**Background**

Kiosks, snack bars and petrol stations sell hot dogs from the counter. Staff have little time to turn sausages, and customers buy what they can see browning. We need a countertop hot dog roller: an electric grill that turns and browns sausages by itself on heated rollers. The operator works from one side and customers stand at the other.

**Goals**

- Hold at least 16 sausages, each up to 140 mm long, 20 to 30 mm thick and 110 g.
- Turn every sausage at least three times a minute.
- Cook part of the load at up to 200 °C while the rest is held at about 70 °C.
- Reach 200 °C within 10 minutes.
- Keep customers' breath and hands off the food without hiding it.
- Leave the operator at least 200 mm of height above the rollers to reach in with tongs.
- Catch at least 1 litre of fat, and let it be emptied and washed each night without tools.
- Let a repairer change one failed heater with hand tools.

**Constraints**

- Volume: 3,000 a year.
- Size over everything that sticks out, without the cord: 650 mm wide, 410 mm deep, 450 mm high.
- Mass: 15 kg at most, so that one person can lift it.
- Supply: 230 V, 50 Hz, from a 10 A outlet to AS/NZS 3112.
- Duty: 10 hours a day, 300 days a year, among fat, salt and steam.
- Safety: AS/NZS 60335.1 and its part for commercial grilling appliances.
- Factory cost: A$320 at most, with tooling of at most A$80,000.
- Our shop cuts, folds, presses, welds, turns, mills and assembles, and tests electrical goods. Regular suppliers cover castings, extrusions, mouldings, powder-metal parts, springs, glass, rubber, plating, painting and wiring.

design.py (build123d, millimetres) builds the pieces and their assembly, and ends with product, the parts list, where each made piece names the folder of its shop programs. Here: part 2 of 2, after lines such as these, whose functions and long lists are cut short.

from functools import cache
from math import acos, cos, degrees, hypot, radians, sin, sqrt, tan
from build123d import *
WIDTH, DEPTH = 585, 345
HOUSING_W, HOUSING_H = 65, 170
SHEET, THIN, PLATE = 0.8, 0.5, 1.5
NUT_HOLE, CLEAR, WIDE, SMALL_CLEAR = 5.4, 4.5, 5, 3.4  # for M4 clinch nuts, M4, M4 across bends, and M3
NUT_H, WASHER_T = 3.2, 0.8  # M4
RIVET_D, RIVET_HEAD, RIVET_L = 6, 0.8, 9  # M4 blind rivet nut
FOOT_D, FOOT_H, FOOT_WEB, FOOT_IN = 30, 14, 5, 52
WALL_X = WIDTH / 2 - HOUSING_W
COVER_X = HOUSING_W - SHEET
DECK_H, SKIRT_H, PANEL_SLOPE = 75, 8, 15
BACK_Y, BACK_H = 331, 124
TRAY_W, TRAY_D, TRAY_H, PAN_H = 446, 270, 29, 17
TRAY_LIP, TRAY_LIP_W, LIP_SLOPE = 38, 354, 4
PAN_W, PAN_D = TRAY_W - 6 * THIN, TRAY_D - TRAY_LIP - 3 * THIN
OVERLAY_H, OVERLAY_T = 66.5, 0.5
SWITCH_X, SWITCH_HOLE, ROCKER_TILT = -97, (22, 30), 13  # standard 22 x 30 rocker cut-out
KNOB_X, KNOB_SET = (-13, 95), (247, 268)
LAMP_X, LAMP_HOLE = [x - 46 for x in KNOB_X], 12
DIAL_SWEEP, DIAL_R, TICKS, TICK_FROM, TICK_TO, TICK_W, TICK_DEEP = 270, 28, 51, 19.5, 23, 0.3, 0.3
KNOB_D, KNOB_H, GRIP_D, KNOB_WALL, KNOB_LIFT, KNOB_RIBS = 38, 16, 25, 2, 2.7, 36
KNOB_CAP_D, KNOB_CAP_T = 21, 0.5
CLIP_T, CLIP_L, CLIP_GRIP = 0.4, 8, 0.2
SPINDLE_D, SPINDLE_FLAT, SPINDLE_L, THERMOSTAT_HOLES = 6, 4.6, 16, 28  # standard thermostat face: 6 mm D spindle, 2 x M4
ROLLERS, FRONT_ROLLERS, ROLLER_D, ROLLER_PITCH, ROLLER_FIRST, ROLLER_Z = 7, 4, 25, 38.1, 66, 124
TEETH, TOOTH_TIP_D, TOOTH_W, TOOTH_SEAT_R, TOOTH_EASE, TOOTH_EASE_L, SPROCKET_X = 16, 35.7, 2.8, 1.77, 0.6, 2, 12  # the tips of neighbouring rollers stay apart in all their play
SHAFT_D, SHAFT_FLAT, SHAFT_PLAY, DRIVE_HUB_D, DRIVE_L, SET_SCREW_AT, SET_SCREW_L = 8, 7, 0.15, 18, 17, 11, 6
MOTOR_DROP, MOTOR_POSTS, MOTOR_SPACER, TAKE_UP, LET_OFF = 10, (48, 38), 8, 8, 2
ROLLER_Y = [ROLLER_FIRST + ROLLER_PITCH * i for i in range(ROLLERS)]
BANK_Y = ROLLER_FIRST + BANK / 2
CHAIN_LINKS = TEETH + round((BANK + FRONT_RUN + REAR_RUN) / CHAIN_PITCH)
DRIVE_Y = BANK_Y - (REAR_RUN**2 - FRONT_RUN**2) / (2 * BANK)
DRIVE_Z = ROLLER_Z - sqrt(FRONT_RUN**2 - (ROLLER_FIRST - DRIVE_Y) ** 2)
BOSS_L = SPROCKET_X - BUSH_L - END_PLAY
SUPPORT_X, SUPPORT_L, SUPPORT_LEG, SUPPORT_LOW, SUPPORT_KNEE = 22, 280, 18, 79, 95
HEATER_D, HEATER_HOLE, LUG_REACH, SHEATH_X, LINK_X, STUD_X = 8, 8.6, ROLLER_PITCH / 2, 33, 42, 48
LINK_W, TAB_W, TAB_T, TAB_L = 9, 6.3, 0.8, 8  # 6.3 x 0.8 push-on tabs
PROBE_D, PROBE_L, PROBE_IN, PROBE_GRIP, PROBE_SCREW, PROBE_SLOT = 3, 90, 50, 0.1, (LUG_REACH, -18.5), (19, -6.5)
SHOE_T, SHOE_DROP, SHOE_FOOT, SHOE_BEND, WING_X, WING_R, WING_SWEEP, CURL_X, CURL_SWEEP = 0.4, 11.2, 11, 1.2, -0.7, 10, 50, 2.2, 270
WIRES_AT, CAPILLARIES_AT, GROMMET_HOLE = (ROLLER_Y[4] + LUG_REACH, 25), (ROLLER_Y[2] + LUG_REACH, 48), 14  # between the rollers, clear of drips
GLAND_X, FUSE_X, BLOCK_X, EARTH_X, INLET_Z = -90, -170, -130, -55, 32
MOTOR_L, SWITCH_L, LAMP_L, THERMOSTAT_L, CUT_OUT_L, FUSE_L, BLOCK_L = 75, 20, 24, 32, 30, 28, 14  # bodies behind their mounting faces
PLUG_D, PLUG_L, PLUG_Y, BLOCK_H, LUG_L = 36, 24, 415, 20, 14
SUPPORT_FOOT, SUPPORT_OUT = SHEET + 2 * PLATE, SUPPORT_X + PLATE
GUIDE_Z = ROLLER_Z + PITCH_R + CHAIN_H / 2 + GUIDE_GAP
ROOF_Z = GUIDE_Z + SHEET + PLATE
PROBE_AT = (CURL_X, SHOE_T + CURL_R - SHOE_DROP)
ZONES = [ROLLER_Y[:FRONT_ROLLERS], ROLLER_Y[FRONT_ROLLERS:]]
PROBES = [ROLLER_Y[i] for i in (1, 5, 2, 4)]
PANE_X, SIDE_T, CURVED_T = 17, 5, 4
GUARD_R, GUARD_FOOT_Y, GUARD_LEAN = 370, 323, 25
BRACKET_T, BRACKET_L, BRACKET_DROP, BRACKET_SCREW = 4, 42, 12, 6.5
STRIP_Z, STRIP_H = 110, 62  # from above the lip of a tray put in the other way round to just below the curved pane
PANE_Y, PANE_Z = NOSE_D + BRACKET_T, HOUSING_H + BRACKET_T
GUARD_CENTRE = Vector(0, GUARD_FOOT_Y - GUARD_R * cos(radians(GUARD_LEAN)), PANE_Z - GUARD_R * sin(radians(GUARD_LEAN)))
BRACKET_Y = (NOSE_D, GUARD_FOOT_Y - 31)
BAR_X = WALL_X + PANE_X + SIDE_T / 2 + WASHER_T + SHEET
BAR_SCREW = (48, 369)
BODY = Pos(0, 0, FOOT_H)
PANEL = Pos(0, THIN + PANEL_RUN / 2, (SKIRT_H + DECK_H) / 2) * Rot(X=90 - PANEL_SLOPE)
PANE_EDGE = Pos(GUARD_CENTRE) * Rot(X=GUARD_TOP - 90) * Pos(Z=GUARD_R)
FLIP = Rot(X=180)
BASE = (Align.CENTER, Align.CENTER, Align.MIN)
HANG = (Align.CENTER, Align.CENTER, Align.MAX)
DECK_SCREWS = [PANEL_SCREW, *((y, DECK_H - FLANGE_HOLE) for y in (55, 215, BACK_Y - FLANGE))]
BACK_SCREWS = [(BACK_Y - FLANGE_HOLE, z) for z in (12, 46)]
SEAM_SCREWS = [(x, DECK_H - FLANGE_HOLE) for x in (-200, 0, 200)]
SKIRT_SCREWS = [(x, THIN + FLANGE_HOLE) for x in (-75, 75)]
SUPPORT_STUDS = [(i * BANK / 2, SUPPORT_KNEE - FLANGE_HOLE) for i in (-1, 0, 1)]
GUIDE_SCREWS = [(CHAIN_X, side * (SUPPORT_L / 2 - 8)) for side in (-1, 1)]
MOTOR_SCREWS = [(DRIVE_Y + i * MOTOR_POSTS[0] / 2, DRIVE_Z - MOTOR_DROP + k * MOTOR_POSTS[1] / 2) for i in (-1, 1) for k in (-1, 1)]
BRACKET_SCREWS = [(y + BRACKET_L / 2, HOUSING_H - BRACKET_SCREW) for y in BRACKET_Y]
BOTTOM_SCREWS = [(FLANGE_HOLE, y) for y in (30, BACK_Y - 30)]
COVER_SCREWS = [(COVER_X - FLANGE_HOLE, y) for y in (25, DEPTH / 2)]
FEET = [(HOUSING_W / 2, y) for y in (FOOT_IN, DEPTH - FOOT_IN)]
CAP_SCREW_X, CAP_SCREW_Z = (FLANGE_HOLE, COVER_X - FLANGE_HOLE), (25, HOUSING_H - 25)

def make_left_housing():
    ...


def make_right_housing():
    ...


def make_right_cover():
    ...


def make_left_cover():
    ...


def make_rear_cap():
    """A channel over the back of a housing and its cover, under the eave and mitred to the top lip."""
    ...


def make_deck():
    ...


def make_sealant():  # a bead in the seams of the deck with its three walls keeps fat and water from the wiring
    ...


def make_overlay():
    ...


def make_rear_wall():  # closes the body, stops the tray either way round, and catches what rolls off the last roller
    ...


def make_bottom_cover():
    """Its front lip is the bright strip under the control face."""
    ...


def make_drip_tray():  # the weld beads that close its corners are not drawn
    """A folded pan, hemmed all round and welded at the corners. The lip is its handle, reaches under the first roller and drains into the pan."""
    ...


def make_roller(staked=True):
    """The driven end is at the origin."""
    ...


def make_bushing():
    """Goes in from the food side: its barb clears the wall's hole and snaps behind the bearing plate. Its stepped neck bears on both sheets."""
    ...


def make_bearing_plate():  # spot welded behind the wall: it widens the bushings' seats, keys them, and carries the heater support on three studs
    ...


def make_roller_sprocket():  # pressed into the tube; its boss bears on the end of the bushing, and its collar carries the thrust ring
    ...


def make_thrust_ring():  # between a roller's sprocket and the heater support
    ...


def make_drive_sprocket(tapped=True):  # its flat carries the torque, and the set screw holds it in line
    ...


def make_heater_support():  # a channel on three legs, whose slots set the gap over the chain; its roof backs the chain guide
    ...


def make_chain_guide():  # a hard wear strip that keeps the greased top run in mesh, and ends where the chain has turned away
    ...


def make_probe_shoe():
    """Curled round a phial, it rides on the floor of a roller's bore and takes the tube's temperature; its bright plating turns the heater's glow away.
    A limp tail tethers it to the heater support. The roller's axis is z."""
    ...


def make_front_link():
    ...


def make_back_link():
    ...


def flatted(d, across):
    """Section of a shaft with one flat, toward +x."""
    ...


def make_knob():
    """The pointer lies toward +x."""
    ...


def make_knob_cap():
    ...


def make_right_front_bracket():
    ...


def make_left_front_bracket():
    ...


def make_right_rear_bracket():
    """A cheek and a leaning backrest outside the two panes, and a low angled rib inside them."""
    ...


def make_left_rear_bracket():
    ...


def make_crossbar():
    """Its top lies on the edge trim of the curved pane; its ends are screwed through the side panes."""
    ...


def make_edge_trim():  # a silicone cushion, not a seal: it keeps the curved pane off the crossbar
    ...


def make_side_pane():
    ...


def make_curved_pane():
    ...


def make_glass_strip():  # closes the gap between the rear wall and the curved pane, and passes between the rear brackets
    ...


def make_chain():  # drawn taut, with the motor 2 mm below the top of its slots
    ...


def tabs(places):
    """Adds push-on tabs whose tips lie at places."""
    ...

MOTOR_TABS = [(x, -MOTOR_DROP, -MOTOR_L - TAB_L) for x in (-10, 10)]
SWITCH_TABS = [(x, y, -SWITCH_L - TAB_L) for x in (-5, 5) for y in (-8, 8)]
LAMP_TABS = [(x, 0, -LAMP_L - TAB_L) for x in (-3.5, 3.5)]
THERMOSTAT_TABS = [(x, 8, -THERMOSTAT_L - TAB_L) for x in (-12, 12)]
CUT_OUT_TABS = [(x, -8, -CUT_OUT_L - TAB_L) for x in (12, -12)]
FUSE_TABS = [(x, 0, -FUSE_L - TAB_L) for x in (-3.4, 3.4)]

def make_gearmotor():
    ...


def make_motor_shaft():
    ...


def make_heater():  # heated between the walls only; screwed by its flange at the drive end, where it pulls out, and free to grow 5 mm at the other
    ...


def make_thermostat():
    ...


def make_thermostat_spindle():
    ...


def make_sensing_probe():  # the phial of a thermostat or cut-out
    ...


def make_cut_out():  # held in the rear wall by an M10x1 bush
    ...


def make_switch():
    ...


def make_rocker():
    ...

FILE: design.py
def make_lamp():
    with BuildPart() as lamp:
        Cylinder(7, 3, align=BASE)
        fillet(lamp.edges().sort_by(Axis.Z)[-1], 1)
        Cylinder(5, 4.5, align=BASE)
        fillet(lamp.edges().sort_by(Axis.Z)[-1], 1.2)
        Cylinder(LAMP_HOLE / 2 - 0.1, LAMP_L, align=HANG)
        with Locations((0, 0, -OVERLAY_T - SHEET)):  # snap catch
            Cone(LAMP_HOLE / 2 - 0.1, LAMP_HOLE / 2 + 0.4, 5, align=HANG)
        tabs(LAMP_TABS)
    return lamp.part


def make_fuse_holder():
    with BuildPart() as holder:
        Cylinder(8, 3, align=BASE)
        Cylinder(6, 10, align=BASE)
        extrude(flatted(12, 11.1), -10)
        Cylinder(5, FUSE_L, align=HANG)
        tabs(FUSE_TABS)
    return holder.part


def make_gland():
    with BuildPart() as gland:
        with BuildSketch():
            RegularPolygon(9.5, 6, major_radius=False)
        extrude(amount=19)
        Cylinder(8, 25, align=BASE)
        Cylinder(8, 8, align=HANG)
        Hole(4)
    return gland.part


def make_terminal_block():
    with BuildPart() as block:
        Box(24, BLOCK_H, BLOCK_L, align=BASE)
        Hole(SMALL_CLEAR / 2)
    return block.part


def make_earth_lug():
    with BuildPart() as lug:
        Cylinder(4, TAB_T, align=BASE)
        Box(4, LUG_L, TAB_T, align=(Align.CENTER, Align.MAX, Align.MIN))
        Hole(2.15)
    return lug.part


def make_plug():  # AS/NZS 3112
    with BuildPart() as plug:
        Cylinder(PLUG_D / 2, 16, align=HANG)
        Cone(PLUG_D / 2, 6, PLUG_L, align=BASE)
        with Locations((0, 0, -16)), PolarLocations(7.9, 2, 30, 240):
            Box(1.6, 6.35, 17, align=HANG)
        with Locations((0, -10.3, -16)):
            Box(1.6, 6.35, 20, align=HANG)
    return plug.part


def make_grommet():
    with BuildPart() as grommet:
        Cylinder(GROMMET_HOLE / 2 + 2, 2, align=HANG)
        Cylinder(GROMMET_HOLE / 2, SHEET, align=BASE)
        with Locations((0, 0, SHEET)):
            Cone(GROMMET_HOLE / 2 + 0.8, GROMMET_HOLE / 2 - 0.5, 3, align=BASE)
        Hole(GROMMET_HOLE / 2 - 2)
    return grommet.part


def make_foot():
    with BuildPart() as foot:
        Cone(FOOT_D / 2 - 2, FOOT_D / 2, FOOT_H, align=BASE)
        Cylinder(6, FOOT_H - FOOT_WEB, align=BASE, mode=Mode.SUBTRACT)
        Hole(CLEAR / 2)
    return foot.part


def make_screw(d, length, head_d, head_h):
    with BuildPart() as screw:
        Cylinder(head_d / 2, head_h, align=BASE)
        fillet(screw.edges().sort_by(Axis.Z)[-1], head_h / 2)
        with Locations((0, 0, head_h)), PolarLocations(0, 2, angular_range=180):
            Box(d, d / 5, head_h, mode=Mode.SUBTRACT)
        Cylinder(d / 2, length, align=HANG)
    return screw.part


def make_set_screw():
    with BuildPart() as screw:
        Cylinder(2, SET_SCREW_L, align=HANG)
    return screw.part


def make_nut(d, flats, height, flange=0):
    with BuildPart() as nut:
        with BuildSketch():
            RegularPolygon(flats / 2, 6, major_radius=False)
        extrude(amount=height)
        if flange:
            Cylinder(flange / 2, 1, align=BASE)
        Hole(d / 2)
    return nut.part


def make_clinch_nut():
    with BuildPart() as nut:
        Cylinder(3.95, 2, align=BASE)
        Cylinder(NUT_HOLE / 2, SHEET - 0.03, align=HANG)
        Hole(2)
    return nut.part


def make_rivet_nut():  # drawn as it is set, from the food side, with its bulge behind the wall
    with BuildPart() as nut:
        Cylinder(4.5, RIVET_HEAD, align=HANG)
        Cylinder(RIVET_D / 2, RIVET_L, align=BASE)
        with Locations((0, 0, SHEET)):
            Cylinder(4, 1.5, align=BASE)
        Hole(2)
    return nut.part


def make_support_stud():
    with BuildPart() as stud:
        Cylinder(2, 10, align=BASE)
    return stud.part


def make_washer(bore, d, sleeve=0):  # lock washers are drawn without their teeth
    with BuildPart() as washer:
        Cylinder(d / 2, WASHER_T, align=BASE)
        if sleeve:
            Cylinder(bore / 2 + 0.5, sleeve, align=HANG)
        Hole(bore / 2)
    return washer.part


def make_knob_clip():  # its flat springs against the spindle's, and two barbs bite into the knob
    with BuildPart() as clip:
        extrude(flatted(SPINDLE_D + 2 * CLIP_T, SPINDLE_FLAT + 2 * CLIP_T), -CLIP_L)
        with Locations((0, 0, -CLIP_L / 2)):
            Box(1, SPINDLE_D + 2 * (CLIP_T + CLIP_GRIP), CLIP_T)
        extrude(flatted(SPINDLE_D, SPINDLE_FLAT - CLIP_GRIP), -CLIP_L, mode=Mode.SUBTRACT)
        Box(SPINDLE_D, 1, CLIP_L, align=(Align.MAX, Align.CENTER, Align.MAX), mode=Mode.SUBTRACT)
    return clip.part


def beside(side, x, y, z):
    """A place in the left (-1) or right (1) housing, its z pointing outward and its x up."""
    return BODY * Plane((side * (WALL_X + x), y, z), (0, 0, 1), (side, 0, 0)).location


def beneath(side, x, y, z=0):
    return BODY * Pos(side * (WALL_X + x), y, z) * FLIP


def behind(x, y, z=INLET_Z):
    return BODY * Pos(x, y, z) * Rot(X=-90)


def on_panel(x, z):
    return BODY * PANEL * Pos(x, 0, z)


def tip(place):
    """A terminal's tip, and the way in which its wire leaves."""
    return place.position, -place.z_axis.direction


def tips(place, points):
    return [tip(place * Pos(point)) for point in points]


def via(x, y, z, *way):
    return (BODY * Pos(x, y, z)).position, Vector(way)


def wire(colour, start, *rest, d=2.2):
    *between, (end, out) = rest
    return {"d": d, "finish": colour, "through": [["frame", at, way] for at, way in (start, *between, (end, -out))]}


def copies(name, last, first=1):
    return [f"{name}-{i}" for i in range(first, last + 1)]


def put(names, way, travel):
    return {"put": names, "from": way, "travel": travel}


if __name__ == "__main__":
    SIDES, HANDS = (-1, 1), ("Left", "Right")
    UP, DOWN, LEFT, RIGHT, FRONT, REAR = (0, 0, 1), (0, 0, -1), (-1, 0, 0), (1, 0, 0), (0, -1, 0), (0, 1, 0)
    OUT = PANEL.z_axis.direction
    knobs = [on_panel(x, 0) * Rot(Z=-90 - angle) for x, angle in zip(KNOB_X, KNOB_SET)]
    thermostats = [on_panel(x, -SHEET) for x in KNOB_X]
    lamps = [on_panel(x, OVERLAY_T) for x in LAMP_X]
    switch = on_panel(SWITCH_X, OVERLAY_T)
    rollers = [beside(1, SPROCKET_X, y, ROLLER_Z) for y in ROLLER_Y]
    shaft = beside(1, 0, DRIVE_Y, DRIVE_Z)
    motor = shaft * Rot(Z=-90)
    live_links = [beside(-1, LINK_X, zone[-1], ROLLER_Z) * Rot(Z=-90) for zone in ZONES]
    neutral_links = [beside(1, LINK_X, zone[0], ROLLER_Z) * Rot(Z=-90) for zone in ZONES]
    shoes = [beside(-1, SUPPORT_OUT, y, ROLLER_Z) * Rot(Z=-90) for y in PROBES]
    probes = [place * Pos(*PROBE_AT, -PROBE_IN) for place in shoes]
    cut_outs = [behind(x, BACK_Y) for x in KNOB_X]
    heater_seats = [beside(1, SUPPORT_OUT + SHEET, y + LUG_REACH, ROLLER_Z) for y in ROLLER_Y]
    studs = [beside(side, SHEET, BANK_Y + y, z) for side in SIDES for y, z in SUPPORT_STUDS]
    grommets = [beside(-1, 0, *WIRES_AT), beside(1, 0, *WIRES_AT), beside(-1, 0, *CAPILLARIES_AT)]
    motor_seats = [beside(1, SHEET, y, z) for y, z in MOTOR_SCREWS]
    fuse = behind(FUSE_X, BACK_Y + SHEET)
    block, earth = (behind(x, BACK_Y) * FLIP for x in (BLOCK_X, EARTH_X))
    plug = Pos(0, PLUG_Y, PLUG_D / 2) * Rot(Y=-90)
    nut_seats = {
        "Deck-1": [beside(side, -SHEET, y, z) * FLIP for side in SIDES for y, z in DECK_SCREWS]
        + [behind(x, BACK_Y - SHEET, z) * FLIP for x, z in SEAM_SCREWS] + [BODY * Pos(x, y, SHEET) for x, y in SKIRT_SCREWS],
        "Rear wall-1": [beside(side, -SHEET, y, z) * FLIP for side in SIDES for y, z in BACK_SCREWS],
        "Heater support-1": [place * Pos(*PROBE_SCREW, -PLATE) * FLIP for place in shoes],
        "Heater support-2": [BODY * Pos(WALL_X + x, BANK_Y + y, ROOF_Z) for x, y in GUIDE_SCREWS] + [place * Pos(Z=-SHEET - PLATE) * FLIP for place in heater_seats],
    }

    for side, hand in zip(SIDES, HANDS):
        inner, outer = ([behind(side * (WALL_X + x), DEPTH - 2 * SHEET, z) * FLIP for z in CAP_SCREW_Z] for x in CAP_SCREW_X)
        floor = [beneath(side, x, y, SHEET) * FLIP for x, y in BOTTOM_SCREWS + FEET]
        nut_seats[f"{hand} housing-1"] = inner + floor
        nut_seats[f"{hand} cover-1"] = outer + [beneath(side, x, y, 2 * SHEET) * FLIP for x, y in COVER_SCREWS]
    clinched = [(sheet, place) for sheet, places in nut_seats.items() for place in places]
    screw, button_screw = {length: make_screw(4, length, 8, 3.1) for length in (6, 10, 12, 14)}, make_screw(4, 6, 7.6, 2.2)
    m3_nut, m4_nut, lock_washer = make_nut(3, 5.5, 4, flange=8), make_nut(4, 7, NUT_H), make_washer(4.3, 8)
    roller, bushing, sprocket, heater, knob = make_roller(), make_bushing(), make_roller_sprocket(), make_heater(), make_knob()

    assembly = Compound(children=[
        BODY * make_deck(),  # Deck-1
        BODY * Pos(X=-WALL_X) * make_left_housing(),  # Left housing-1
        BODY * Pos(X=WALL_X) * make_right_housing(),  # Right housing-1
        BODY * Pos(X=-WALL_X) * make_left_cover(),  # Left cover-1
        BODY * Pos(X=WALL_X) * make_right_cover(),  # Right cover-1
        *[BODY * Pos(side * (WALL_X + COVER_X / 2), DEPTH) * make_rear_cap() for side in SIDES],  # Rear cap
        BODY * Pos(Y=BACK_Y) * make_rear_wall(),  # Rear wall-1
        BODY * make_bottom_cover(),  # Bottom cover-1
        BODY * make_sealant(),  # Sealant-1
        BODY * Pos(0, BACK_Y - TRAY_D + TRAY_LIP + PAN_D / 2, DECK_H) * make_drip_tray(),  # Drip tray-1
        on_panel(0, 0) * make_overlay(),  # Overlay-1
        *[place * Pos(Z=-BOSS_L) * roller for place in rollers],  # Roller
        *[place * sprocket for place in rollers],  # Roller sprocket
        *[place * Pos(Z=TOOTH_W) * make_thrust_ring() for place in rollers],  # Thrust ring
        *[beside(side, 0, y, ROLLER_Z) * bushing for side in SIDES for y in ROLLER_Y],  # Bushing
        *[beside(side, SHEET, BANK_Y, 0) * Rot(Z=-90) * make_bearing_plate() for side in SIDES],  # Bearing plate
        shaft * Pos(Z=SPROCKET_X) * make_drive_sprocket(),  # Drive sprocket-1
        shaft * Pos(SHAFT_FLAT - SHAFT_D / 2 + SET_SCREW_L, 0, SPROCKET_X + SET_SCREW_AT) * Rot(Y=90) * make_set_screw(),  # Set screw-1
        beside(1, SPROCKET_X + TOOTH_W / 2, BANK_Y, ROLLER_Z) * Rot(Z=-90) * make_chain(),  # Chain-1
        BODY * Pos(WALL_X, BANK_Y, GUIDE_Z) * make_chain_guide(),  # Chain guide-1
        motor * make_gearmotor(),  # Gearmotor-1
        shaft * make_motor_shaft(),  # Motor shaft-1
        *[BODY * Pos(side * WALL_X, BANK_Y) * Rot(Z=90 - 90 * side) * make_heater_support() for side in SIDES],  # Heater support
        *[beside(1, -WALL_X, y, ROLLER_Z) * Rot(Z=-90) * heater for y in ROLLER_Y],  # Heater
        *[links[0] * make_front_link() for links in (live_links, neutral_links)],  # Front link
        *[links[1] * make_back_link() for links in (live_links, neutral_links)],  # Back link
        *[place * make_sensing_probe() for place in probes],  # Sensing probe
        *[place * make_probe_shoe() for place in shoes],  # Probe shoe
        *[place * make_cut_out() for place in cut_outs],  # Cut-out
        *[place * make_thermostat() for place in thermostats],  # Thermostat
        *[place * Pos(Z=-SHEET) * make_thermostat_spindle() for place in knobs],  # Thermostat spindle
        *[place * Pos(Z=KNOB_LIFT) * knob for place in knobs],  # Knob
        *[place * Pos(Z=SPINDLE_L) * make_knob_clip() for place in knobs],  # Knob clip
        *[place * Pos(Z=KNOB_LIFT + KNOB_H - KNOB_CAP_T) * make_knob_cap() for place in knobs],  # Knob cap
        *[place * make_lamp() for place in lamps],  # Lamp
        switch * make_switch(),  # Switch-1
        switch * Rot(X=-ROCKER_TILT) * make_rocker(),  # Rocker-1
        fuse * make_fuse_holder(),  # Fuse holder-1
        behind(GLAND_X, BACK_Y + SHEET) * make_gland(),  # Cord gland-1
        block * make_terminal_block(),  # Terminal block-1
        earth * Pos(Z=NUT_H) * make_earth_lug(),  # Earth lug-1
        plug * make_plug(),  # Plug-1
        *[place * make_grommet() for place in grommets],  # Grommet
        *[Pos(side * (WALL_X + x), y) * make_foot() for side in SIDES for x, y in FEET],  # Foot
        BODY * Pos(-WALL_X, BRACKET_Y[0], HOUSING_H) * make_left_front_bracket(),  # Left front bracket-1
        BODY * Pos(WALL_X, BRACKET_Y[0], HOUSING_H) * make_right_front_bracket(),  # Right front bracket-1
        BODY * Pos(-WALL_X, BRACKET_Y[1], HOUSING_H) * make_left_rear_bracket(),  # Left rear bracket-1
        BODY * Pos(WALL_X, BRACKET_Y[1], HOUSING_H) * make_right_rear_bracket(),  # Right rear bracket-1
        *[BODY * Pos(X=side * (WALL_X + PANE_X)) * make_side_pane() for side in SIDES],  # Side pane
        BODY * Pos(GUARD_CENTRE) * make_curved_pane(),  # Curved pane-1
        BODY * Pos(0, BACK_Y, STRIP_Z) * make_glass_strip(),  # Glass strip-1
        BODY * PANE_EDGE * make_edge_trim(),  # Edge trim-1
        BODY * make_crossbar(),  # Crossbar-1
        *[beside(side, BAR_X - WALL_X, *BAR_SCREW) * screw[14] for side in SIDES],  # Crossbar screw
        *[beside(side, PANE_X, *BAR_SCREW) * face * Pos(Z=SIDE_T / 2) * make_washer(4.2, 9, sleeve=2) for face in (Pos(), FLIP) for side in SIDES],  # Nylon washer
        *[beside(side, PANE_X - SIDE_T / 2 - WASHER_T, *BAR_SCREW) * FLIP * make_nut(4, 7, 5) for side in SIDES],  # Crossbar nut
        *[beside(side, -BRACKET_T, y, z) * FLIP * screw[12] for side in SIDES for y, z in BRACKET_SCREWS],  # Bracket screw
        *[beside(side, 0, y, z) * make_rivet_nut() for side in SIDES for y, z in BRACKET_SCREWS],  # Rivet nut
        *[beside(side, SHEET, y, z) * screw[6] for side in SIDES for y, z in DECK_SCREWS + BACK_SCREWS],  # Body screw
        *[behind(x, BACK_Y + SHEET, z) * screw[6] for x, z in SEAM_SCREWS],  # Seam screw
        *[place * make_support_stud() for place in studs],  # Support stud
        *[place * Pos(Z=2 * PLATE) * make_nut(4, 7, 4.5, flange=10) for place in studs],  # Support nut
        *[beneath(1, x, BANK_Y + y, GUIDE_Z) * screw[6] for x, y in GUIDE_SCREWS],  # Guide screw
        *[place * Pos(Z=WASHER_T) * screw[6] for place in heater_seats],  # Heater screw
        *[behind(side * (WALL_X + x), DEPTH, z) * screw[6] for side in SIDES for x in CAP_SCREW_X for z in CAP_SCREW_Z],  # Rear screw
        *[beneath(side, x, y) * screw[6] for side in SIDES for x, y in COVER_SCREWS],  # Cover screw
        *[beneath(side, x, y, -THIN) * screw[6] for side in SIDES for x, y in BOTTOM_SCREWS],  # Bottom screw
        *[BODY * Pos(x, y, -THIN) * FLIP * button_screw for x, y in SKIRT_SCREWS],  # Skirt screw
        *[beneath(side, x, y, -FOOT_WEB) * screw[10] for side in SIDES for x, y in FEET],  # Foot screw
        *[place * Pos(Z=WASHER_T) * screw[10] for place in motor_seats],  # Motor screw
        *[on_panel(x + side * THERMOSTAT_HOLES / 2, 0) * button_screw for x in KNOB_X for side in SIDES],  # Panel screw
        *[place * Pos(*PROBE_SCREW, SHOE_T) * screw[6] for place in shoes],  # Probe screw
        *[place * Pos(Z=SHEET) * make_washer(10.5, 18) for place in cut_outs],  # Mounting washer
        *[place * Pos(Z=SHEET + WASHER_T) * make_nut(10, 16, 5) for place in cut_outs],  # Mounting nut
        *[beside(side, LINK_X + TAB_T, y, ROLLER_Z) * m3_nut for side in SIDES for y in ROLLER_Y],  # Terminal nut
        behind(FUSE_X, BACK_Y) * FLIP * make_nut(12, 18, 6),  # Holder nut-1
        behind(GLAND_X, BACK_Y) * FLIP * make_nut(16, 24, 8),  # Gland nut-1
        behind(BLOCK_X, BACK_Y + SHEET) * make_screw(3, 20, 5.6, 2.4),  # Block screw-1
        block * Pos(Z=BLOCK_L) * m3_nut,  # Block nut-1
        behind(EARTH_X, BACK_Y + SHEET) * screw[12],  # Earth stud-1
        *[place * lock_washer for place in (earth * Pos(Z=NUT_H + TAB_T), *motor_seats, *heater_seats)],  # Lock washer
        *[earth * Pos(Z=z) * m4_nut for z in (0, NUT_H + TAB_T + WASHER_T)],  # Earth nut
        *[place * make_clinch_nut() for _, place in clinched],  # Clinch nut
    ])

    LIVE, NEUTRAL, EARTH = "brown silicone", "blue silicone", "green-yellow silicone"
    live_in, live_out, neutral_in, neutral_out = tips(switch, SWITCH_TABS)
    cord_live, block_live, cord_neutral, block_neutral = [tip(block * Pos(x, 0, BLOCK_L / 2) * Rot(X=turn) * Pos(Z=-BLOCK_H / 2)) for x in (-7, 7) for turn in (-90, 90)]
    fuse_out, fuse_in = tips(fuse, FUSE_TABS)
    motor_live, motor_neutral = tips(motor, MOTOR_TABS)
    stat = [tips(place, THERMOSTAT_TABS + [(0, -8, -THERMOSTAT_L)]) for place in thermostats]
    lamp = [tips(place, LAMP_TABS) for place in lamps]
    trip = [tips(place, CUT_OUT_TABS + [(0, 8, -CUT_OUT_L)]) for place in cut_outs]
    feed, back = ([tip(place * Pos((zone[-1] - zone[0]) / 2, -LINK_W / 2 - TAB_L, TAB_T / 2) * Rot(X=-90)) for place, zone in zip(links, ZONES)]
                  for links in (live_links, neutral_links))
    cord_end = via(GLAND_X, BACK_Y - 14, INLET_Z, *FRONT)
    bushings = [copies("Bushing", ROLLERS), copies("Bushing", 2 * ROLLERS, ROLLERS + 1)]

    def through(grommet, slot):
        return (grommet * Rot(Z=90 * slot) * Pos(X=2.4)).position, grommet.z_axis.direction

    def prepared(group, sheet, *steps):
        """A group that starts with a sheet piece and its clinch nuts."""
        nuts = [put([f"Clinch nut-{i}"], place.z_axis.direction, 10) for i, (host, place) in enumerate(clinched, 1) if host == sheet]
        return {"group": group, "steps": [{"put": [sheet]}, *nuts, *steps]}

    product = {
        "name": "Seven-roller hot dog grill with glass guard",
        "yearly": 3000,
        "pieces": {
            **{name: {"folder": name.lower().replace(" ", "_"), "material": material, "finish": finish} for material, finish, names in [
                ("stainless steel 430", "brushed stainless steel", ["Deck", "Left housing", "Right housing", "Left cover", "Right cover", "Rear cap", "Rear wall",
                                                                    "Bottom cover", "Crossbar", "Heater support", "Bearing plate"]),
                ("stainless spring steel 301", "stainless steel", ["Chain guide"]),
                ("stainless steel 304", "polished stainless steel", ["Drip tray"]),
                ("sintered stainless steel", "stainless steel", ["Roller sprocket", "Drive sprocket"]),
                ("PTFE", "#cfc8a0 plastic", ["Bushing", "Thrust ring"]),
                ("PC", "#26272a plastic", ["Overlay"]),
                ("PA6-GF30", "black plastic", ["Knob"]),
                ("aluminium 5052-H32", "aluminium", ["Knob cap"]),
                ("brass C260", "nickel", ["Front link", "Back link"]),
                ("PA6-GF30", "#aeb0b0 plastic", ["Left front bracket", "Right front bracket", "Left rear bracket", "Right rear bracket"]),
                ("silicone", "grey silicone", ["Edge trim"]),
            ] for name in names},
            "Roller": {"folder": "roller", "material": "stainless steel 304", "finish": "polished stainless steel", "set": True},
            "Probe shoe": {"folder": "probe_shoe", "material": "phosphor bronze", "finish": "nickel", "flexible": True},
            "Sealant": {"bought": "food-grade silicone sealant", "finish": "grey silicone", "material": "silicone"},
            "Side pane": {"bought": "toughened glass 5 mm, cut, notched and edge-polished to size", "finish": "clear", "material": "glass"},
            "Curved pane": {"bought": "toughened glass 4 mm, bent to R370 and edge-polished", "finish": "clear", "material": "glass"},
            "Glass strip": {"bought": "toughened glass 4 mm, cut and edge-polished to size", "finish": "clear", "material": "glass"},
            "Chain": {"bought": f"roller chain ISO 606 04C, {CHAIN_LINKS} links with joining link", "finish": "blackened steel", "material": "steel"},
            "Gearmotor": {"bought": "synchronous gearmotor 230 V 14 W, 5 rpm, 3 Nm, stall-proof", "finish": "zinc steel", "grams": 500, "threads": [
                {"male": False, "d": 4, "pitch": 0.7, "from": [y - DRIVE_Y, z - DRIVE_Z, 0], "to": [y - DRIVE_Y, z - DRIVE_Z, -2 * MOTOR_SPACER]} for y, z in MOTOR_SCREWS]},
            "Motor shaft": {"bought": "synchronous gearmotor 230 V 14 W, 5 rpm, 3 Nm, stall-proof", "finish": "steel", "material": "steel"},
            "Heater": {"bought": "sheathed tubular heating element 8 mm, 230 V 200 W, cold ends, fixing flange, M3 terminals", "finish": "stainless steel", "material": "stainless steel 304", "grams": 100, "threads": [
                *[{"male": True, "d": 3, "pitch": 0.5, "from": [0, 0, side * (WALL_X + LINK_X)], "to": [0, 0, side * (WALL_X + STUD_X)]} for side in SIDES]]},
            "Thermostat": {"bought": "capillary thermostat 50 to 220 C, 250 V 16 A", "finish": "zinc steel", "grams": 55, "threads": [
                {"male": False, "d": 4, "pitch": 0.7, "from": [side * THERMOSTAT_HOLES / 2, 0, 0], "to": [side * THERMOSTAT_HOLES / 2, 0, -8]} for side in SIDES]},
            "Thermostat spindle": {"bought": "capillary thermostat 50 to 220 C, 250 V 16 A", "finish": "steel", "material": "steel"},
            # Each phial comes with its thermostat or cut-out, and is listed apart because it is fitted apart
            "Sensing probe": {"bought": f"liquid-filled phial {PROBE_D} x {PROBE_L}, on its sleeved capillary", "finish": "stainless steel", "material": "stainless steel 304", "grams": 4},
            "Cut-out": {"bought": "capillary thermal cut-out 240 C, self-resetting, 250 V 16 A", "finish": "zinc steel", "grams": 50, "threads": [
                {"male": True, "d": 10, "pitch": 1, "from": [0, 0, 0], "to": [0, 0, 9]}]},
            "Knob clip": {"bought": "barbed spring steel knob clip for a 6 mm D spindle", "finish": "blackened steel", "material": "spring steel", "flexible": True},
            "Lamp": {"bought": "green neon indicator lamp 230 V 0.3 W, snap-in 12 mm", "finish": "#0fa060 plastic", "grams": 5},
            "Switch": {"bought": "double-pole rocker switch 250 V 16 A, snap-in 22 x 30", "finish": "black plastic", "grams": 12},
            "Rocker": {"bought": "double-pole rocker switch 250 V 16 A, snap-in 22 x 30", "finish": "#e0281e plastic", "grams": 3},
            "Fuse holder": {"bought": "panel fuse holder with 5 x 20 fuse, 250 V 10 A", "finish": "black plastic", "grams": 8, "threads": [
                {"male": True, "d": 12, "pitch": 1, "from": [0, 0, 0], "to": [0, 0, -10]}]},
            "Terminal block": {"bought": "ceramic terminal block, 2 poles, 250 V 16 A", "finish": "white ceramic", "material": "ceramic", "grams": 16},
            "Earth lug": {"bought": "crimp ring terminal M4", "finish": "tin", "material": "copper"},
            "Plug": {"bought": "mains plug AS/NZS 3112, 250 V 10 A, earthed, on 3 x 1 mm2 cord", "finish": "black plastic", "grams": 45},
            "Grommet": {"bought": f"open silicone grommet for a {GROMMET_HOLE} mm hole", "finish": "black rubber", "material": "silicone"},

            "Foot": {"bought": "screw-on rubber foot 30 x 14 with moulded-in washer", "finish": "black rubber", "material": "rubber NBR"},
            "Lock washer": {"bought": "toothed lock washer M4", "finish": "stainless steel", "material": "stainless steel 304"},
            "Mounting washer": {"bought": "toothed lock washer M10", "finish": "stainless steel", "material": "stainless steel 304"},
            **{name: {"bought": "serrated flange nut M3", "finish": "stainless steel", "material": "stainless steel 304", "threads": [
                {"male": False, "d": 3, "pitch": 0.5, "from": [0, 0, 0], "to": [0, 0, 4]}]} for name in ("Terminal nut", "Block nut")},
            "Support nut": {"bought": "serrated flange nut M4", "finish": "stainless steel", "material": "stainless steel 304", "threads": [
                {"male": False, "d": 4, "pitch": 0.7, "from": [0, 0, 0], "to": [0, 0, 4.5]}]},
            "Rivet nut": {"bought": "blind rivet nut M4, flat head, knurled", "finish": "stainless steel", "material": "stainless steel 304", "set": True, "threads": [
                {"male": False, "d": 4, "pitch": 0.7, "from": [0, 0, 3], "to": [0, 0, RIVET_L]}]},
            "Support stud": {"bought": "STUD M4x10", "finish": "stainless steel", "material": "stainless steel 420"},
            "Clinch nut": {"bought": "self-clinching nut M4 for 0.8 mm sheet", "finish": "stainless steel", "material": "stainless steel 420", "threads": [
                {"male": False, "d": 4, "pitch": 0.7, "from": [0, 0, 2], "to": [0, 0, 0.03 - SHEET]}]},
            "Nylon washer": {"bought": "shoulder washer of nylon for M4", "finish": "white plastic", "material": "PA6"},
            "Cord gland": {"bought": "GLAND M16"},

            **{name: {"bought": size, "finish": "stainless steel", "material": "stainless steel 304"} for size, names in {
                "ISO7045 M4x6": ["Body screw", "Seam screw", "Guide screw", "Rear screw", "Cover screw", "Bottom screw", "Probe screw", "Heater screw"],
                "ISO7045 M4x10": ["Foot screw", "Motor screw"], "ISO7045 M4x12": ["Earth stud", "Bracket screw"],
                "ISO7045 M4x14": ["Crossbar screw"], "ISO7045 M3x20": ["Block screw"], "ISO7380 M4x6": ["Panel screw", "Skirt screw"],
                "ISO4026 M4x6": ["Set screw"],  # bought with a thread-locking patch
                "ISO10511 M4": ["Crossbar nut"], "ISO4032 M4": ["Earth nut"],
                "ISO4035 M10x1": ["Mounting nut"], "ISO4035 M12x1": ["Holder nut"], "ISO4035 M16x1.5": ["Gland nut"],
            }.items() for name in names},
        },
        "bodies": {
            "frame": ["Deck-1"],
            "drive": ["Motor shaft-1", "Drive sprocket-1", "Set screw-1"],
            **{f"roller {i}": [f"Roller-{i}", f"Roller sprocket-{i}", f"Thrust ring-{i}"] for i in range(1, ROLLERS + 1)},
            **{f"knob {i}": [f"Knob-{i}", f"Knob clip-{i}", f"Knob cap-{i}", f"Thermostat spindle-{i}"] for i in (1, 2)},
            "rocker": ["Rocker-1"],
            "tray": ["Drip tray-1"],
        },
        "joins": [
            ["Overlay-1", "Deck-1", "glue"],
            *[[f"Clinch nut-{i}", sheet, "press"] for i, (sheet, _) in enumerate(clinched, 1)],  # the sheet flows into the nut's knurl and undercut
            *[[name, "Deck-1", "snap"] for name in ("Switch-1", "Lamp-1", "Lamp-2")],
            *[["Sealant-1", sheet, "glue"] for sheet in ("Deck-1", "Left housing-1", "Right housing-1", "Rear wall-1")],
            *[[f"Bearing plate-{i}", f"{hand} housing-1", "weld"] for i, hand in enumerate(HANDS, 1)],  # spot welds, with the holes lined up on two pins
            *[[name, f"Bearing plate-{i // 3 + 1}", "press"] for i, name in enumerate(copies("Support stud", 6))],
            *[[name, f"{HANDS[i // 2]} housing-1", "stake"] for i, name in enumerate(copies("Rivet nut", 4))],
            *[[name, f"{HANDS[i % 2]} housing-1", "snap"] for i, name in enumerate(copies("Grommet", 3))],
            *[[name, f"Bearing plate-{i}", "snap"] for i, names in enumerate(bushings, 1) for name in names],
            *[[f"Roller sprocket-{i}", f"Roller-{i}", "press"] for i in range(1, ROLLERS + 1)],
            *[[f"Probe shoe-{i}", f"Sensing probe-{i}", "clamp"] for i in range(1, len(PROBES) + 1)],
            *[[f"Knob clip-{i}", f"Knob-{i}", "press"] for i in (1, 2)],
            *[[f"Knob clip-{i}", f"Thermostat spindle-{i}", "clamp"] for i in (1, 2)],
            *[[f"Knob cap-{i}", f"Knob-{i}", "glue"] for i in (1, 2)],
            # The guard's thin beds of silicone are not drawn
            ["Glass strip-1", "Rear wall-1", "glue"],
            *[[f"Side pane-{i}", f"{hand} {end} bracket-1", "glue"] for i, hand in enumerate(HANDS, 1) for end in ("front", "rear")],
            *[["Curved pane-1", f"Side pane-{i}", "glue"] for i in (1, 2)],
        ],
        "joints": [
            {"name": "motor", "type": "hinge", "on": "frame", "moves": "drive", "at": shaft.position, "axis": RIGHT},
            *[{"name": f"roller {i}", "type": "hinge", "on": "frame", "moves": f"roller {i}", "at": place.position, "axis": RIGHT} for i, place in enumerate(rollers, 1)],
            *[{"name": f"dial {i}", "type": "hinge", "on": "frame", "moves": f"knob {i}", "at": place.position, "axis": -OUT, "range": [-angle, DIAL_SWEEP - angle],
               "holds_by": [f"Thermostat-{i}", f"Thermostat spindle-{i}"]} for i, (place, angle) in enumerate(zip(knobs, KNOB_SET), 1)],
            {"name": "power", "type": "hinge", "on": "frame", "moves": "rocker", "at": switch.position, "axis": RIGHT, "range": [0, 2 * ROCKER_TILT], "holds_by": ["Switch-1", "Rocker-1"]},
            {"name": "tray", "type": "slide", "on": "frame", "moves": "tray", "at": [0, BANK_Y, FOOT_H + DECK_H], "axis": FRONT, "range": [0, DEPTH], "comes_out": True},
        ],
        "stops": [{"joint": "tray", "at": 0, "between": ["Drip tray-1", "Rear wall-1"]}],
        "couples": [{"follows": f"roller {i}", "drive": "motor", "between": [f"Roller sprocket-{i}", "Drive sprocket-1"], "belt": "Chain-1"} for i in range(1, ROLLERS + 1)],
        "cables": [
            # The cord is 1.5 m long, and each wire ends in an insulated push-on receptacle or a screw terminal
            # Cord, earth stud, terminal block, fuse and both poles of the switch. The earth core is the longest; screws bond the bare panels to its wall.
            wire("black rubber", tip(plug * Pos(Z=PLUG_L) * FLIP), via(GLAND_X, BACK_Y + 30, INLET_Z, *FRONT), (cord_end[0], Vector(REAR)), d=7.5),
            wire(EARTH, cord_end, via((GLAND_X + EARTH_X) / 2, BACK_Y - 50, 16, *RIGHT), tip(earth * Pos(0, -LUG_L, NUT_H + TAB_T / 2) * Rot(X=-90))),
            wire(LIVE, cord_end, cord_live),
            wire(NEUTRAL, cord_end, cord_neutral),
            wire(LIVE, block_live, fuse_in),
            wire(LIVE, fuse_out, via(SWITCH_X - 10, ROLLER_FIRST, 15, *FRONT), live_in),
            wire(NEUTRAL, block_neutral, via(BLOCK_X, BACK_Y - 40, 52, *FRONT), via(SWITCH_X, ROLLER_FIRST, 15, *FRONT), neutral_in),
            # Switched live to the thermostats and the motor
            wire(LIVE, live_out, stat[0][0]),
            wire(LIVE, stat[0][0], stat[1][0]),
            wire(LIVE, stat[1][0], motor_live),
            # Each zone: thermostat, cut-out, then heaters and lamp in parallel
            *[wire(LIVE, stat[i][1], trip[i][0]) for i in (0, 1)],
            *[wire(LIVE, trip[i][1], through(grommets[0], i), via(-WALL_X - LINK_X, WIRES_AT[0] + 6 * i, 50, *UP), feed[i]) for i in (0, 1)],
            *[wire(LIVE, trip[i][1], lamp[i][1]) for i in (0, 1)],
            # Switched neutral to lamps, motor and heaters; no tab takes more than two wires
            wire(NEUTRAL, neutral_out, lamp[0][0]),
            wire(NEUTRAL, lamp[0][0], via(KNOB_X[0], 80, 26, *RIGHT), lamp[1][0]),
            wire(NEUTRAL, neutral_out, via(KNOB_X[0], 85, 16, *RIGHT), via(KNOB_X[1], 85, 16, *RIGHT), motor_neutral),
            wire(NEUTRAL, motor_neutral, via(KNOB_X[1] + 35, 100, 20, *REAR), through(grommets[1], 0), via(WALL_X + LINK_X, WIRES_AT[0], 50, *UP), back[1]),
            wire(NEUTRAL, back[0], via(WALL_X + LINK_X, BANK_Y, SUPPORT_KNEE, *REAR), back[1]),
            # The sleeved capillaries have their own grommet and stay behind the earthed heater support; their spare length lies coiled under the deck
            *[wire("white glass fibre", unit[2], through(grommets[2], i), via(-WALL_X - 16, y - 6, SUPPORT_KNEE + 8, *UP),
                   ((probe * Pos(3, 2, PROBE_IN - 13)).position, Vector(RIGHT)), tip(probe * FLIP), d=2)
              for i, (unit, y, probe) in enumerate(zip(stat + trip, PROBES, probes))],
        ],
        "order": [
            *prepared("deck", "Deck-1")["steps"],
            put(["Overlay-1"], OUT, 20),
            *[put([f"Thermostat-{i}", f"Thermostat spindle-{i}"], -OUT, 25) for i in (1, 2)],
            put(copies("Panel screw", 4) + copies("Lamp", 2), OUT, 50),
            put(["Switch-1", "Rocker-1"], OUT, 50),
            prepared("inlet", "Rear wall-1",
                     put(["Fuse holder-1", "Cord gland-1", "Block screw-1", "Earth stud-1"], REAR, 50),
                     put(["Holder nut-1", "Gland nut-1", "Terminal block-1", "Earth nut-1"] + copies("Cut-out", 2), FRONT, 50),
                     *[put([name], FRONT, 50) for name in ("Block nut-1", "Earth lug-1", "Lock washer-1", "Earth nut-2")],
                     *[put(copies(name, 2), REAR, 30) for name in ("Mounting washer", "Mounting nut")]),
            put(["@inlet"], REAR, 60),
            put(["Plug-1"] + copies("Seam screw", 3), REAR, 30),
            {"group": "left plate", "steps": [{"put": ["Bearing plate-1"]}, put(copies("Support stud", 3), RIGHT, 20)]},
            prepared("left end", "Left housing-1", put(["@left plate"], LEFT, 80), put(bushings[0] + copies("Rivet nut", 2) + ["Grommet-1", "Grommet-3"], RIGHT, 20)),
            put(["@left end"], LEFT, 30),
            {"group": "right plate", "steps": [{"put": ["Bearing plate-2"]}, put(copies("Support stud", 6, 4), LEFT, 20)]},
            prepared("right end", "Right housing-1", put(["@right plate"], RIGHT, 80), put(bushings[1] + copies("Rivet nut", 4, 3) + ["Grommet-2"], LEFT, 20)),
            put(["@right end"], RIGHT, 30),
            put(copies("Body screw", 6), LEFT, 80),
            put(copies("Body screw", 12, 7), RIGHT, 80),
            {"put": ["Sealant-1"], "in_place": "poured"},
            {"put": ["Gearmotor-1", "Motor shaft-1"], "path": [[-SPROCKET_X - DRIVE_L, 0, 0], [0, 0, -80]]},
            *[put(names, RIGHT, 80) for names in (copies("Lock washer", 5, 2), copies("Motor screw", 4) + ["Drive sprocket-1"])],
            {"put": ["Set screw-1"], "path": [[0, 0, 20], [60, 0, 0]]},
            *[step for i in range(1, ROLLERS + 1) for step in (
                {"group": f"tube {i}", "steps": [{"put": [f"Roller-{i}"]}, put([f"Roller sprocket-{i}"], RIGHT, 30)]}, put([f"@tube {i}"], RIGHT, WIDTH))],
            {"put": ["Chain-1"], "in_place": "threaded"},  # closed by its joining link, then tensioned before the motor screws are tightened
            put(copies("Thrust ring", ROLLERS), RIGHT, 80),
            prepared("drive end", "Heater support-2", put(["Chain guide-1"], LEFT, 30), {"put": copies("Guide screw", 2), "path": [[0, 0, -8], [-30, 0, 0]]}),
            put(["@drive end"], RIGHT, 80),
            prepared("free end", "Heater support-1"),
            put(["@free end"], LEFT, 80),
            put(copies("Support nut", 3), LEFT, 80),
            put(copies("Support nut", 6, 4) + copies("Heater", ROLLERS), RIGHT, WIDTH),
            *[put(names, RIGHT, 80) for names in (copies("Lock washer", 5 + ROLLERS, 6), copies("Heater screw", ROLLERS), ["Front link-2", "Back link-2"])],
            *[step for i in range(1, len(PROBES) + 1) for step in (
                {"group": f"sensor {i}", "steps": [{"put": [f"Probe shoe-{i}"]}, put([f"Sensing probe-{i}"], LEFT, 150)]}, put([f"@sensor {i}"], LEFT, 190))],
            *[put(names, LEFT, 80) for names in (copies("Probe screw", len(PROBES)), ["Front link-1", "Back link-1"])],
            put(copies("Terminal nut", ROLLERS), LEFT, 40),
            put(copies("Terminal nut", 2 * ROLLERS, ROLLERS + 1), RIGHT, 40),
            *[step for hand in HANDS for step in (prepared(f"{hand} side", f"{hand} cover-1"), put([f"@{hand} side"], REAR, DEPTH + 20))],
            put(copies("Rear cap", 2), REAR, 30),
            put(copies("Rear screw", 8), REAR, 30),
            put(["Bottom cover-1"] + copies("Foot", 4) + copies("Cover screw", 4), DOWN, 30),
            put(copies("Bottom screw", 4) + copies("Skirt screw", 2) + copies("Foot screw", 4), DOWN, 30),
            *[step for i in (1, 2) for step in (
                {"group": f"knob {i}", "steps": [{"put": [f"Knob-{i}"]}, put([f"Knob clip-{i}"], -OUT, 20), put([f"Knob cap-{i}"], OUT, 20)]}, put([f"@knob {i}"], OUT, 30))],
            put(["Drip tray-1"], FRONT, DEPTH + 20),
            put([f"{hand} {end} bracket-1" for hand in HANDS for end in ("front", "rear")], UP, 30),
            {"put": copies("Bracket screw", 2), "path": [[30, 0, 0], [0, 0, 80]]},
            {"put": copies("Bracket screw", 4, 3), "path": [[-30, 0, 0], [0, 0, 80]]},
            {"put": ["Glass strip-1"], "path": [[0, -5, 0], [0, 0, 80]]},
            {**put(copies("Side pane", 2), (0, -1, 1), 70), "turn": {"at": [0, GUARD_FOOT_Y, FOOT_H + PANE_Z], "axis": LEFT, "angle": 8}},
            {"group": "hood", "steps": [{"put": ["Curved pane-1"]}, put(["Edge trim-1"], -PANE_EDGE.y_axis.direction, 20)]},
            put(["@hood"], Rot(X=GUARD_LEAN + 1).z_axis.direction, 260),
            put(["Nylon washer-1", "Nylon washer-4"], LEFT, 10),
            put(["Nylon washer-2", "Nylon washer-3"], RIGHT, 10),
            put(["Crossbar-1"], (0, -8, 1), 50),
            put(["Crossbar screw-1"], LEFT, 70),
            put(["Crossbar screw-2"], RIGHT, 70),
            *[{"put": [name], "path": [[-side * 20, 0, 0], [0, 0, -30], [0, -80, 0]]} for side, name in zip(SIDES, copies("Crossbar nut", 2))],
        ],
        "show": [
            {"move": {"power": 2 * ROCKER_TILT}, "seconds": 0.4},
            {"move": {"dial 1": -60, "dial 2": -160}, "seconds": 1},
            {"light": True, "seconds": 0.4},
            {"move": {"motor": 360}, "seconds": 3, "steady": True},
            {"move": {"tray": 150}, "seconds": 0.8},
            {"move": {"tray": 0}, "seconds": 0.8},
        ],
        "carries": [{"on": copies("Roller", ROLLERS), "newtons": 20}],  # 18 sausages
        "spec": {
            "size": [WIDTH, None, 405], "grams": 12800, "volts": 230, "watts": 1400,
            "hot": {name: 600 for name in copies("Heater", ROLLERS)},  # the sheaths at full power; the bare rollers are the cooking surface, at up to 220 C
            "work": [{"drive": "motor", "by": "motor", "out": "roller 1", "travel": 360, "newtons": 500, "rated": 3000}],  # the drag of all seven rollers, put on one
        },
    }
